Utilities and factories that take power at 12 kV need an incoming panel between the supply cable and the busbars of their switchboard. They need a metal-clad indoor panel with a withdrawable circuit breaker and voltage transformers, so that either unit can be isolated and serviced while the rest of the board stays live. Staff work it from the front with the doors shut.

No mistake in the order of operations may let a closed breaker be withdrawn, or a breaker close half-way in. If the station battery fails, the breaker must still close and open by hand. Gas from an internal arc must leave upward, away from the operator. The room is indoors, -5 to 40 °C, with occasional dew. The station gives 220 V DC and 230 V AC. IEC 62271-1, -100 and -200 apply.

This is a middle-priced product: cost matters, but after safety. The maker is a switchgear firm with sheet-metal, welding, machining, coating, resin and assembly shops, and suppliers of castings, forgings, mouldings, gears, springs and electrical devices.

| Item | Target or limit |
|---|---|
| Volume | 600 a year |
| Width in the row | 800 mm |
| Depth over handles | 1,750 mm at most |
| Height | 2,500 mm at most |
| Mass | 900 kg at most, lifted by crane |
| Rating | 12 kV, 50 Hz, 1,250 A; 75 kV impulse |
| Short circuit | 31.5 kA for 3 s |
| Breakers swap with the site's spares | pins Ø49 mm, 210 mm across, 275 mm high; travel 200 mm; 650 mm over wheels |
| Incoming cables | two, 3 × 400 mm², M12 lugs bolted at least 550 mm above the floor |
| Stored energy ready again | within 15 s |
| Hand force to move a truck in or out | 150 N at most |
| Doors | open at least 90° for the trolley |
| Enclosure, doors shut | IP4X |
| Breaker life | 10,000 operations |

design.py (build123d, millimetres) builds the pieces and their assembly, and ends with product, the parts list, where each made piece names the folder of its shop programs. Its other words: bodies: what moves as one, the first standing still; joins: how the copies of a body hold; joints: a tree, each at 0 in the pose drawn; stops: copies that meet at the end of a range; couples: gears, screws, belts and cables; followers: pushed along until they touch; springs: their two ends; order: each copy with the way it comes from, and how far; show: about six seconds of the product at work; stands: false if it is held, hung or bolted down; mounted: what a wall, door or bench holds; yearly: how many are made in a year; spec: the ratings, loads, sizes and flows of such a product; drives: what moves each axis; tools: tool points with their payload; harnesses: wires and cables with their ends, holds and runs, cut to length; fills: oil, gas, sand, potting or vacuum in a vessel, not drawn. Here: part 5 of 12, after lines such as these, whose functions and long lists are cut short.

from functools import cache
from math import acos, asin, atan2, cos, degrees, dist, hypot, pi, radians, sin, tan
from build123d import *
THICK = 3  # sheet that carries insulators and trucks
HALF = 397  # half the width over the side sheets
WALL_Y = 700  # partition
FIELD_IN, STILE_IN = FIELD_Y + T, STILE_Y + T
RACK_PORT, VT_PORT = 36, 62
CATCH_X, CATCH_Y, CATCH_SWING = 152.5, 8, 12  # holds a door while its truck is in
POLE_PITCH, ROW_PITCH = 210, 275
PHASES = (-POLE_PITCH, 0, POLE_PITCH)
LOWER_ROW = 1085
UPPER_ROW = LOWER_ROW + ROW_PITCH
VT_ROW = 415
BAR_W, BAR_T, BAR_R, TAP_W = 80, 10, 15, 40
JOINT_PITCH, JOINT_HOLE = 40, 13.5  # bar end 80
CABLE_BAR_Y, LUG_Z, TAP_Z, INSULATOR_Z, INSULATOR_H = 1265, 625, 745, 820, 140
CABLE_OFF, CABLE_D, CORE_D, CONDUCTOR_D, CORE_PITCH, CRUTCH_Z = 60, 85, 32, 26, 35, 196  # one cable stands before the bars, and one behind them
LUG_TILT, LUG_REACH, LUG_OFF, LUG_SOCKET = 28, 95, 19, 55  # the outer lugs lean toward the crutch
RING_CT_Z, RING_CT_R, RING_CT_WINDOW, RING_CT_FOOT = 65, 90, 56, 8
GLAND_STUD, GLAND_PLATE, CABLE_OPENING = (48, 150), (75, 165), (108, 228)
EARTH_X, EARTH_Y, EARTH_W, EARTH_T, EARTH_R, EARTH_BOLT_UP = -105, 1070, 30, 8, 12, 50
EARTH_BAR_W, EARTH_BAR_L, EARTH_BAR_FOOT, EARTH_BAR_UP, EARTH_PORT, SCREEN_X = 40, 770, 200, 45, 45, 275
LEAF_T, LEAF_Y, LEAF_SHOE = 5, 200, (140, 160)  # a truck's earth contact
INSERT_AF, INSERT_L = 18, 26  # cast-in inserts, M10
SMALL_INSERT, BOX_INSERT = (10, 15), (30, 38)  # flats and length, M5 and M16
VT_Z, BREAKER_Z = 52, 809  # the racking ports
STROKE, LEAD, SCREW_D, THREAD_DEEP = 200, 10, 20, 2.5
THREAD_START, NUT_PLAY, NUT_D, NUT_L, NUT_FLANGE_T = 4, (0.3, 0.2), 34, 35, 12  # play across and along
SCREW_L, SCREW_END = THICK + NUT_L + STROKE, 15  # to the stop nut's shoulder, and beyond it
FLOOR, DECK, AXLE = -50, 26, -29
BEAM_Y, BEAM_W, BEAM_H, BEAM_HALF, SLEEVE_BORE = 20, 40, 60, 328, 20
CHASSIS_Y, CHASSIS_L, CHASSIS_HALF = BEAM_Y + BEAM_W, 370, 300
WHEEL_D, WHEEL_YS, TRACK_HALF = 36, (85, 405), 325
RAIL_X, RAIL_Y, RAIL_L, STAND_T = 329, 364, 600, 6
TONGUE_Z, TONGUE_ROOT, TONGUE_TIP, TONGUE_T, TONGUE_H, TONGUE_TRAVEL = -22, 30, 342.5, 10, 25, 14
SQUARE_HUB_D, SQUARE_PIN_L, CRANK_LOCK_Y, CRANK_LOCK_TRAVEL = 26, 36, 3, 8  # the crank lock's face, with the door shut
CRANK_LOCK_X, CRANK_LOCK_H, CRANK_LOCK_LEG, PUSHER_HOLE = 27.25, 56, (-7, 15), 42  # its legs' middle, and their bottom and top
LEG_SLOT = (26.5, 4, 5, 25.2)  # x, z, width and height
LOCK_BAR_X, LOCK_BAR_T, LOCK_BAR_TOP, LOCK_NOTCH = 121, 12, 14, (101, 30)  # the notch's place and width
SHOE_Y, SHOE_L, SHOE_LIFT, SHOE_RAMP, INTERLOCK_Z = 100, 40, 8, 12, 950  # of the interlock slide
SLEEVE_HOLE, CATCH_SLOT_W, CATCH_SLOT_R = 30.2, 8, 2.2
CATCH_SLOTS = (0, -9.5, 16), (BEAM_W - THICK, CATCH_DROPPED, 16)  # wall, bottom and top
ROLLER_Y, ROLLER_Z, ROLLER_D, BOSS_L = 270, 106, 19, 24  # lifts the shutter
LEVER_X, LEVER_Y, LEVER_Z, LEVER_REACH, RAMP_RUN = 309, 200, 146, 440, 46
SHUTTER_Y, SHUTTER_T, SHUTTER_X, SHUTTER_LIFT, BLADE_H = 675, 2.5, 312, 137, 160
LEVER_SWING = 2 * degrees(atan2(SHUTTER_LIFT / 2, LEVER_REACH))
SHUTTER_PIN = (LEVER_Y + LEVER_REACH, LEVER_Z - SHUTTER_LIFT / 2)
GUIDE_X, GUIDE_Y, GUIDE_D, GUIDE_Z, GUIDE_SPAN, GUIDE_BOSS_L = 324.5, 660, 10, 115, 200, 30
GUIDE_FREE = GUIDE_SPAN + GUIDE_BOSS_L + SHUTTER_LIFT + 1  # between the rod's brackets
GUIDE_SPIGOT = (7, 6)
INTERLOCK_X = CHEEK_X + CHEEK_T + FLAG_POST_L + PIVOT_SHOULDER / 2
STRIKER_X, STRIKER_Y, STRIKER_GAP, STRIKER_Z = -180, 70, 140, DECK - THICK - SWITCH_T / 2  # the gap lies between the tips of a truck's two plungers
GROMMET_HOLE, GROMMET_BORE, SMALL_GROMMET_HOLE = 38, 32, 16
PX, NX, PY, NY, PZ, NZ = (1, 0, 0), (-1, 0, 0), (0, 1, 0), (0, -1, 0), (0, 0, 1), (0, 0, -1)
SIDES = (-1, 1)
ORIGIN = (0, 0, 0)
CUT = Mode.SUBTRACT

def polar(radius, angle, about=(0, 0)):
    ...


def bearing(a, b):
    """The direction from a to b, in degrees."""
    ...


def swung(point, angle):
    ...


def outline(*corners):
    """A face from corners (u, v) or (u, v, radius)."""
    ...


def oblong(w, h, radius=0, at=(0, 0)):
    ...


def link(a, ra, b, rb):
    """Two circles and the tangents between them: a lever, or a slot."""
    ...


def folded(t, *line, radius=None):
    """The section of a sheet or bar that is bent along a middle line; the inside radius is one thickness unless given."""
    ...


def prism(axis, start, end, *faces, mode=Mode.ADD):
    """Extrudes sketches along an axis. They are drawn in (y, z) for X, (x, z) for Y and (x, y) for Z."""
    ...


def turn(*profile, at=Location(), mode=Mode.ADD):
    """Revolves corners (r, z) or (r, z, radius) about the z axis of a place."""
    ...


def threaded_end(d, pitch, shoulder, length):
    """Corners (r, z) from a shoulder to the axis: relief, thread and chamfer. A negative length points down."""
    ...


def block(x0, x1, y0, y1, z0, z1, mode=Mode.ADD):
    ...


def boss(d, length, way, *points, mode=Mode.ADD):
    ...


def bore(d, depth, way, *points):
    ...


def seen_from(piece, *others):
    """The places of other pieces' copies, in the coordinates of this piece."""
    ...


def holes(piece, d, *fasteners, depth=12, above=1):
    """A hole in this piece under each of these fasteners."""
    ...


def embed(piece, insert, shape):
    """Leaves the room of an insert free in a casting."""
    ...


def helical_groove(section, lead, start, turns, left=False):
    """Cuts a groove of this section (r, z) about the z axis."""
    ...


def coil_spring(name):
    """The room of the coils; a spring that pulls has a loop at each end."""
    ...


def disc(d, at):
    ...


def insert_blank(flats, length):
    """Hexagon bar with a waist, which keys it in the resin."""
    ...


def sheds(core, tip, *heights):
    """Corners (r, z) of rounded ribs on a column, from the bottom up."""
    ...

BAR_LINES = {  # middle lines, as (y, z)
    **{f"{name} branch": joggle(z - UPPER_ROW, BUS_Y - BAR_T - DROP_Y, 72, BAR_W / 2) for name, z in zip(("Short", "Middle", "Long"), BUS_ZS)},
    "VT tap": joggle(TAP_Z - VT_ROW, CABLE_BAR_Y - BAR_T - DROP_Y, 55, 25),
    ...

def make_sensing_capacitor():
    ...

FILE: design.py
def make_sensing_insulator():
    with BuildPart() as post:
        turn((0, 0), (36, 0), (36, 26, 3), *sheds(28, 45, 40, 62, 84, 106, 126), (28, INSULATOR_H, 3), (0, INSULATOR_H))
        embed("Sensing insulator", "Insulator insert", insert_blank(INSERT_AF, INSERT_L))
        embed("Sensing insulator", "Sensing terminal", insert_blank(*SMALL_INSERT))
        embed("Sensing insulator", "Sensing capacitor", make_sensing_capacitor())
    return post.part


def make_power_cable():
    """Three cores, parted in a heat-shrink boot."""
    with BuildPart() as cable:
        turn((0, 0), (CABLE_D / 2, 0), (CABLE_D / 2, CRUTCH_Z - 65), (54, CRUTCH_Z - 20), (54, CRUTCH_Z, 2), (0, CRUTCH_Z))
        for x, lug in zip(PHASES, seen_from("Power cable", "Cable lug")):
            foot, head = (CORE_PITCH * x / POLE_PITCH, 0, CRUTCH_Z), Plane(lug * Pos(0, LUG_OFF, -LUG_REACH))
            with BuildLine() as path:
                Spline(foot, head.origin, tangents=(PZ, head.z_dir))
            with BuildSketch(Plane(foot)):
                Circle(CORE_D / 2)
            sweep(path=path.wire())
            boss(CONDUCTOR_D, LUG_SOCKET + 1, tuple(head.z_dir), head.origin - head.z_dir)
    return cable.part


def make_cable_lug():  # lug M12
    with BuildPart() as lug:
        prism("Y", 0, BAR_T, outline((-22, -36), (22, -36), (22, 20, 10), (-22, 20, 10)))
        boss(CONDUCTOR_D + 10, LUG_SOCKET + 7, PZ, (0, LUG_OFF, -LUG_REACH))
        bore(CONDUCTOR_D, LUG_SOCKET, PZ, (0, LUG_OFF, -LUG_REACH))
        bore(13, BAR_T, PY, ORIGIN)
    return lug.part


def make_cable_grommet():
    r = CABLE_D / 2
    with BuildPart() as grommet:
        turn((r - 1, 0), (r + 5, 0), (r + 5, THICK), (r + 14, THICK), (r + 14, 7), (r + 3, 30), (r - 1, 30))  # it stretches over the sheath
    return grommet.part


def make_ring_ct():
    """Both cables pass its one window."""
    round_cables = lambda r: link((0, -CABLE_OFF), r, (0, CABLE_OFF), r)
    with BuildPart() as ring:
        prism("Z", 0, 60, round_cables(RING_CT_R))
        fillet(ring.edges().group_by(Axis.Z)[-1], 8)
        prism("Z", 0, RING_CT_FOOT, oblong(*[2 * (at + 12) for at in GLAND_STUD], 12))
        block(85, 112, -18, 18, 16, 46)  # terminal box
        prism("Z", 0, 60, round_cables(RING_CT_WINDOW), mode=CUT)
        holes("Ring CT", 7, "Ring CT screw")
    return ring.part


def make_earth_bar():  # bar end 40
    """Its ends stand clear of the floor, for the bolts of the cable screens, the station's earth and the next panel's link."""
    end = EARTH_BAR_L / 2 - JOINT_PITCH / 2
    with BuildPart() as bar:
        prism("X", -EARTH_BAR_W / 2, EARTH_BAR_W / 2, folded(BAR_T, *BAR_LINES["Earth bar"], radius=BAR_R))
        holes("Earth bar", 9, "Earth stud", above=20)
        bore(JOINT_HOLE, BAR_T, PZ, *[(0, s * y, EARTH_BAR_UP) for s in SIDES for y in (SCREEN_X, end - JOINT_PITCH, end)])
    return bar.part


def make_earth_riser():
    with BuildPart() as riser:
        prism("X", -EARTH_W / 2, EARTH_W / 2, folded(EARTH_T, *BAR_LINES["Earth riser"], radius=EARTH_R))
        holes("Earth riser", 9, "Riser nut", "Earth nut")
    return riser.part


def make_earth_strip():
    with BuildPart() as strip:
        prism("X", -EARTH_W / 2, EARTH_W / 2, folded(EARTH_T, *BAR_LINES["Earth strip"], radius=EARTH_R))
        holes("Earth strip", 9, "Riser bolt")
        holes("Earth strip", 7, "Earth strip nut")
    return strip.part


# ================================================================ rails and shutters
def make_rail():
    web, lip = -THICK / 2, 1.5 * THICK + WHEEL_D + 1
    with BuildPart() as rail:
        prism("Y", -RAIL_L / 2, RAIL_L / 2, folded(THICK, (-60, THICK / 2), (web, THICK / 2), (web, lip), (-22, lip)))
        holes("Rail", 7, "Rail nut")
    return rail.part


def make_lever_stand():  # welded to the rail's web
    with BuildPart() as stand:
        prism("X", 0, STAND_T, outline((-30, 2 * THICK), (30, 2 * THICK), (30, LEVER_Z - FLOOR + 20, 10), (-30, LEVER_Z - FLOOR + 20, 10)))
        holes("Lever stand", 20.2, "Stand boss", above=BOSS_L)
    return stand.part


@cache
def make_pivot_boss():
    with BuildPart() as pivot:
        boss(20, BOSS_L, PZ, ORIGIN)
        Hole(4)
    return pivot.part


def make_shutter_lever():
    """Drawn raised: the truck's roller climbs the ramp and then runs under the level edge."""
    r, below = ROLLER_D / 2, ROLLER_Z - LEVER_Z
    start, end = swung((ROLLER_Y - LEVER_Y, below), LEVER_SWING), (ROLLER_Y - LEVER_Y + RAMP_RUN, below)
    slope = bearing(start, end)
    ramp_top, ramp_foot = polar(-8, slope, polar(r, slope + 90, start)), (end[0] - r * tan(radians(slope / 2)), below + r)
    near, far = polar(LEVER_REACH - 0.5, LEVER_SWING / 2), polar(hypot(LEVER_REACH, SHUTTER_LIFT / 2) + 0.5, LEVER_SWING / 2)
    with BuildPart() as lever:
        prism("X", -2.5, 2.5, link((0, 0), 14, far, 13))
        prism("X", -2.5, 2.5, outline((0, -14), ramp_top, ramp_foot, (start[0] + STROKE + 8, below + r, 20), (near[0], near[1] - 12), (0, 0)))
        prism("X", -2.5, 2.5, disc(10.2, (0, 0)), link(near, 5.3, far, 5.3), mode=CUT)
    return lever.part


def shutter(bay, rows):
    """One sheet: a blade over each row of boxes, an opening under each, and a flange at both sides."""
    x, y = SHUTTER_X + SHUTTER_T / 2, -SHUTTER_T / 2
    blades = [row - bay - SHUTTER_PIN[1] for row in rows]
    with BuildPart() as sheet:
        prism("Z", -16, blades[-1] + BLADE_H / 2, folded(SHUTTER_T, (-x, -50), (-x, y), (x, y), (x, -50)))
        for low, high in zip([-200] + blades, blades):
            prism("Y", -SHUTTER_T, 0, oblong(570, high - low - BLADE_H, 10, (0, (high + low) / 2)), mode=CUT)
        bore(8.2, 2 * HALF, PX, (-HALF, SHUTTER_PIN[0] - SHUTTER_Y, 0))
        bore(8.2, 2 * HALF, PX, (-HALF, GUIDE_Y - 8 - SHUTTER_Y, GUIDE_Z - 11 - SHUTTER_PIN[1]))  # a padlock here, under the rod's bracket, keeps it shut
    return sheet.part


def make_breaker_shutter():
    return shutter(BREAKER_Z, (LOWER_ROW, UPPER_ROW))


def make_vt_shutter():
    return shutter(VT_Z, (VT_ROW,))


def make_guide_boss():
    with BuildPart() as guide:
        boss(2 * (GUIDE_X - SHUTTER_X - SHUTTER_T), GUIDE_BOSS_L, PZ, ORIGIN)
        Hole(GUIDE_D / 2 + 0.2)
    return guide.part


def make_guide_rod():
    """Its shoulders lie between the two brackets."""
    d, length = GUIDE_SPIGOT
    with BuildPart() as rod:
        boss(d, GUIDE_FREE + 2 * length, PZ, (0, 0, -length))
        chamfer(rod.edges().filter_by(GeomType.CIRCLE), 0.8)
        boss(GUIDE_D, GUIDE_FREE - 0.5, PZ, ORIGIN)
    return rod.part


def make_rod_bracket():
    back = WALL_Y - GUIDE_Y - THICK / 2
    with BuildPart() as bracket:
        prism("X", -10, 10, folded(THICK, (-11, THICK / 2), (back, THICK / 2), (back, 48)))
        bore(GUIDE_SPIGOT[0] + 0.2, THICK, PZ, ORIGIN)
        holes("Rod bracket", 6.6, "Bracket bolt")
    return bracket.part

# ================================================================ chassis
def make_chassis():
    x, top, skirt = CHASSIS_HALF - THICK / 2, DECK - THICK / 2, -24
    with BuildPart() as chassis:
        prism("Y", 2 * THICK, CHASSIS_L - 2 * THICK, folded(THICK, (-x, AXLE - 13), (-x, top), (x, top), (x, AXLE - 13)))
        prism("X", 2 * THICK - CHASSIS_HALF, CHASSIS_HALF - 2 * THICK, folded(THICK, (THICK / 2, skirt), (THICK / 2, top), (CHASSIS_L - THICK / 2, top), (CHASSIS_L - THICK / 2, skirt)))
        prism("Y", 0, THICK, disc(SCREW_D + 2, (0, 0)), *[oblong(18, 32, 1, (at, -1)) for at in (LOCK_BAR_X, STRIKER_X)], mode=CUT)
        block(CATCH_X - 3, CATCH_X + 3, 0, 6 * THICK, -8, DECK, mode=CUT)  # for the catch's tail; it runs on through the bend
        prism("Z", DECK - THICK, DECK, oblong(20, 50, 3, (LOCK_BAR_X, LOCK_NOTCH[0])), mode=CUT)  # for the lock finger
        prism("Z", DECK - THICK, DECK, oblong(2 * THICK, SHOE_L + 0.8, 1, (INTERLOCK_X, SHOE_Y - CHASSIS_Y)), mode=CUT)  # guides the interlock slide
        for d, fastener in ((8.2, "Axle"), (9, "Lead nut screw"), (13, "Foot bolt"), (6, "Earth contact bolt"), (4.5, "Position switch screw")):
            holes("Chassis", d, fastener)
        holes("Chassis", SMALL_GROMMET_HOLE, "Deck grommet")
    return chassis.part


def make_wheel():
    wide = TRACK_HALF - CHASSIS_HALF
    with BuildPart() as wheel:
        turn((5.05, 0.2), (10, 0.2), (10, 6), (WHEEL_D / 2 - 1, 6), (WHEEL_D / 2, 7), (WHEEL_D / 2, wide - 2), (WHEEL_D / 2 - 2, wide), (8.5, wide), (8.5, 15.8), (5.05, 15.8))
    return wheel.part


def make_lead_screw(threaded=True):  # square thread 20 x 10, left hand: clockwise racks in
    root, crest = SCREW_D / 2 - THREAD_DEEP, SCREW_D / 2 + 0.5
    with BuildPart() as screw:
        turn((0, -69), (6, -69), (6.98, -68), (6.98, 0), (SCREW_D / 2, 0), (SCREW_D / 2, 3), (root - 0.2, 3), (root - 0.2, 10), (SCREW_D / 2, 10), (SCREW_D / 2, SCREW_L),
             *threaded_end(12, 1.75, SCREW_L, SCREW_END))
        if threaded:
            helical_groove(((root, 0), (crest, 0), (crest, LEAD / 2), (root, LEAD / 2)), LEAD, THREAD_START, SCREW_L // LEAD + 1, left=True)
            holes("Lead screw", 5, "Square pin", depth=SQUARE_PIN_L)
    return screw.part


def make_lead_nut(threaded=True):
    across, along = NUT_PLAY
    root, crest = SCREW_D / 2 + across, SCREW_D / 2 - THREAD_DEEP + across
    with BuildPart() as nut:
        prism("Z", 0, NUT_FLANGE_T, oblong(80, 36, 6))
        boss(NUT_D, NUT_L, PZ, ORIGIN)
        Hole(crest)
        bore(SCREW_D + 2, 8, PZ, ORIGIN)
        holes("Lead nut", 8, "Lead nut screw", depth=16)
        if threaded:
            section = (crest - 0.5, -along), (root, -along), (root, LEAD / 2 + along), (crest - 0.5, LEAD / 2 + along)
            helical_groove(section, LEAD, THREAD_START - LEAD / 2 - THICK, 5, left=True)
    return nut.part


def make_earth_contact():
    """150 mm2 for the fault current. Its shoe is bent 3 lower than it sits, and presses on the strip with 90 N."""
    t, (heel, toe) = LEAF_T, LEAF_SHOE
    shoe = FLOOR + EARTH_T - DECK + THICK + t / 2
    with BuildPart() as leaf:
        prism("X", -EARTH_W / 2, EARTH_W / 2, folded(t, (-70, -t / 2), (0, -t / 2), (heel, shoe), (toe, shoe), polar(28, 35, (toe, shoe))))
        holes("Earth contact", 6.6, "Earth contact bolt")
    return leaf.part


def make_beam():
    middle = (BEAM_W / 2, DECK - BEAM_H / 2)
    with BuildPart() as beam:
        prism("X", -BEAM_HALF, BEAM_HALF, oblong(BEAM_W, BEAM_H, 4.5, middle))
        prism("X", -BEAM_HALF, BEAM_HALF, oblong(BEAM_W - 2 * THICK, BEAM_H - 2 * THICK, 1.5, middle), mode=CUT)
        bore(SLEEVE_HOLE, BEAM_W, PY, ORIGIN)
        holes("Beam", 16, "Lead nut screw", above=THICK)
        holes("Beam", 6, "Tongue screw")
        prism("Y", 0, THICK, *[oblong(*LEG_SLOT[2:], CATCH_SLOT_R, (s * LEG_SLOT[0], LEG_SLOT[1])) for s in SIDES], mode=CUT)  # guide the crank lock
        for y, low, high in CATCH_SLOTS:
            prism("Y", y, y + THICK, oblong(CATCH_SLOT_W, high - low, CATCH_SLOT_R, (CATCH_X, (high + low) / 2)), mode=CUT)
    return beam.part


def make_beam_sleeve():
    with BuildPart() as sleeve:
        boss(30, 49, PZ, ORIGIN)
        turn((13.5, -3), (15, -3), (15, 0), (13.5, 0))
        Hole(SLEEVE_BORE / 2)
    return sleeve.part


def make_port_cup():  # leads the crank from the lower door's port to the screw, and pushes the crank lock back
    r, deep = VT_PORT / 2, CRANK_LOCK_Y - FIELD_IN
    with BuildPart() as cup:
        turn((r - 3, 0), (r + 1.5, 0), (r + 1.5, deep), (PUSHER_HOLE / 2, deep), (PUSHER_HOLE / 2, deep - 3), (r - 3, deep - 3))
    return cup.part


def make_lock_pusher():  # on the middle door; its fork pushes the crank lock back
    face, r = CRANK_LOCK_Y - FIELD_IN, PUSHER_HOLE / 2
    with BuildPart() as pusher:
        prism("Z", -r - 9, r + 9, folded(THICK, (72, THICK / 2), (42, THICK / 2), (42, face - THICK / 2), (-8, face - THICK / 2)))
        prism("Y", face - THICK, face, link((8, 0), r, (-8, 0), r), mode=CUT)
    return pusher.part


def make_crank_lock():
    """With the door open it stands forward, and its slot holds the crank square's pin: the truck can't be racked.
    The shut door pushes it off the pin, and its shoulders between the tongues: the truck can't be unlatched."""
    (low, high), x = CRANK_LOCK_LEG, CRANK_LOCK_X
    shoulder, end = BEAM_Y - TONGUE_T / 2 - CRANK_LOCK_Y, BEAM_Y + CRANK_LOCK_TRAVEL + 2 * THICK - CRANK_LOCK_Y
    with BuildPart() as lock:
        prism("Z", TONGUE_Z + 5, high, folded(THICK, (-x, end), (-x, THICK / 2), (x, THICK / 2), (x, end)))
        block(-2 * x, 2 * x, shoulder, end, TONGUE_Z, low, CUT)
        prism("Y", 0, THICK, oblong(2 * (x - 2 * THICK), CRANK_LOCK_H, 4))
        prism("Y", 0, THICK, disc(SQUARE_HUB_D + 0.6, (0, 0)), oblong(5.6, SQUARE_PIN_L + 2, 1), mode=CUT)
    return lock.part


def make_crank_lock_spring():
    return coil_spring("Crank lock spring")
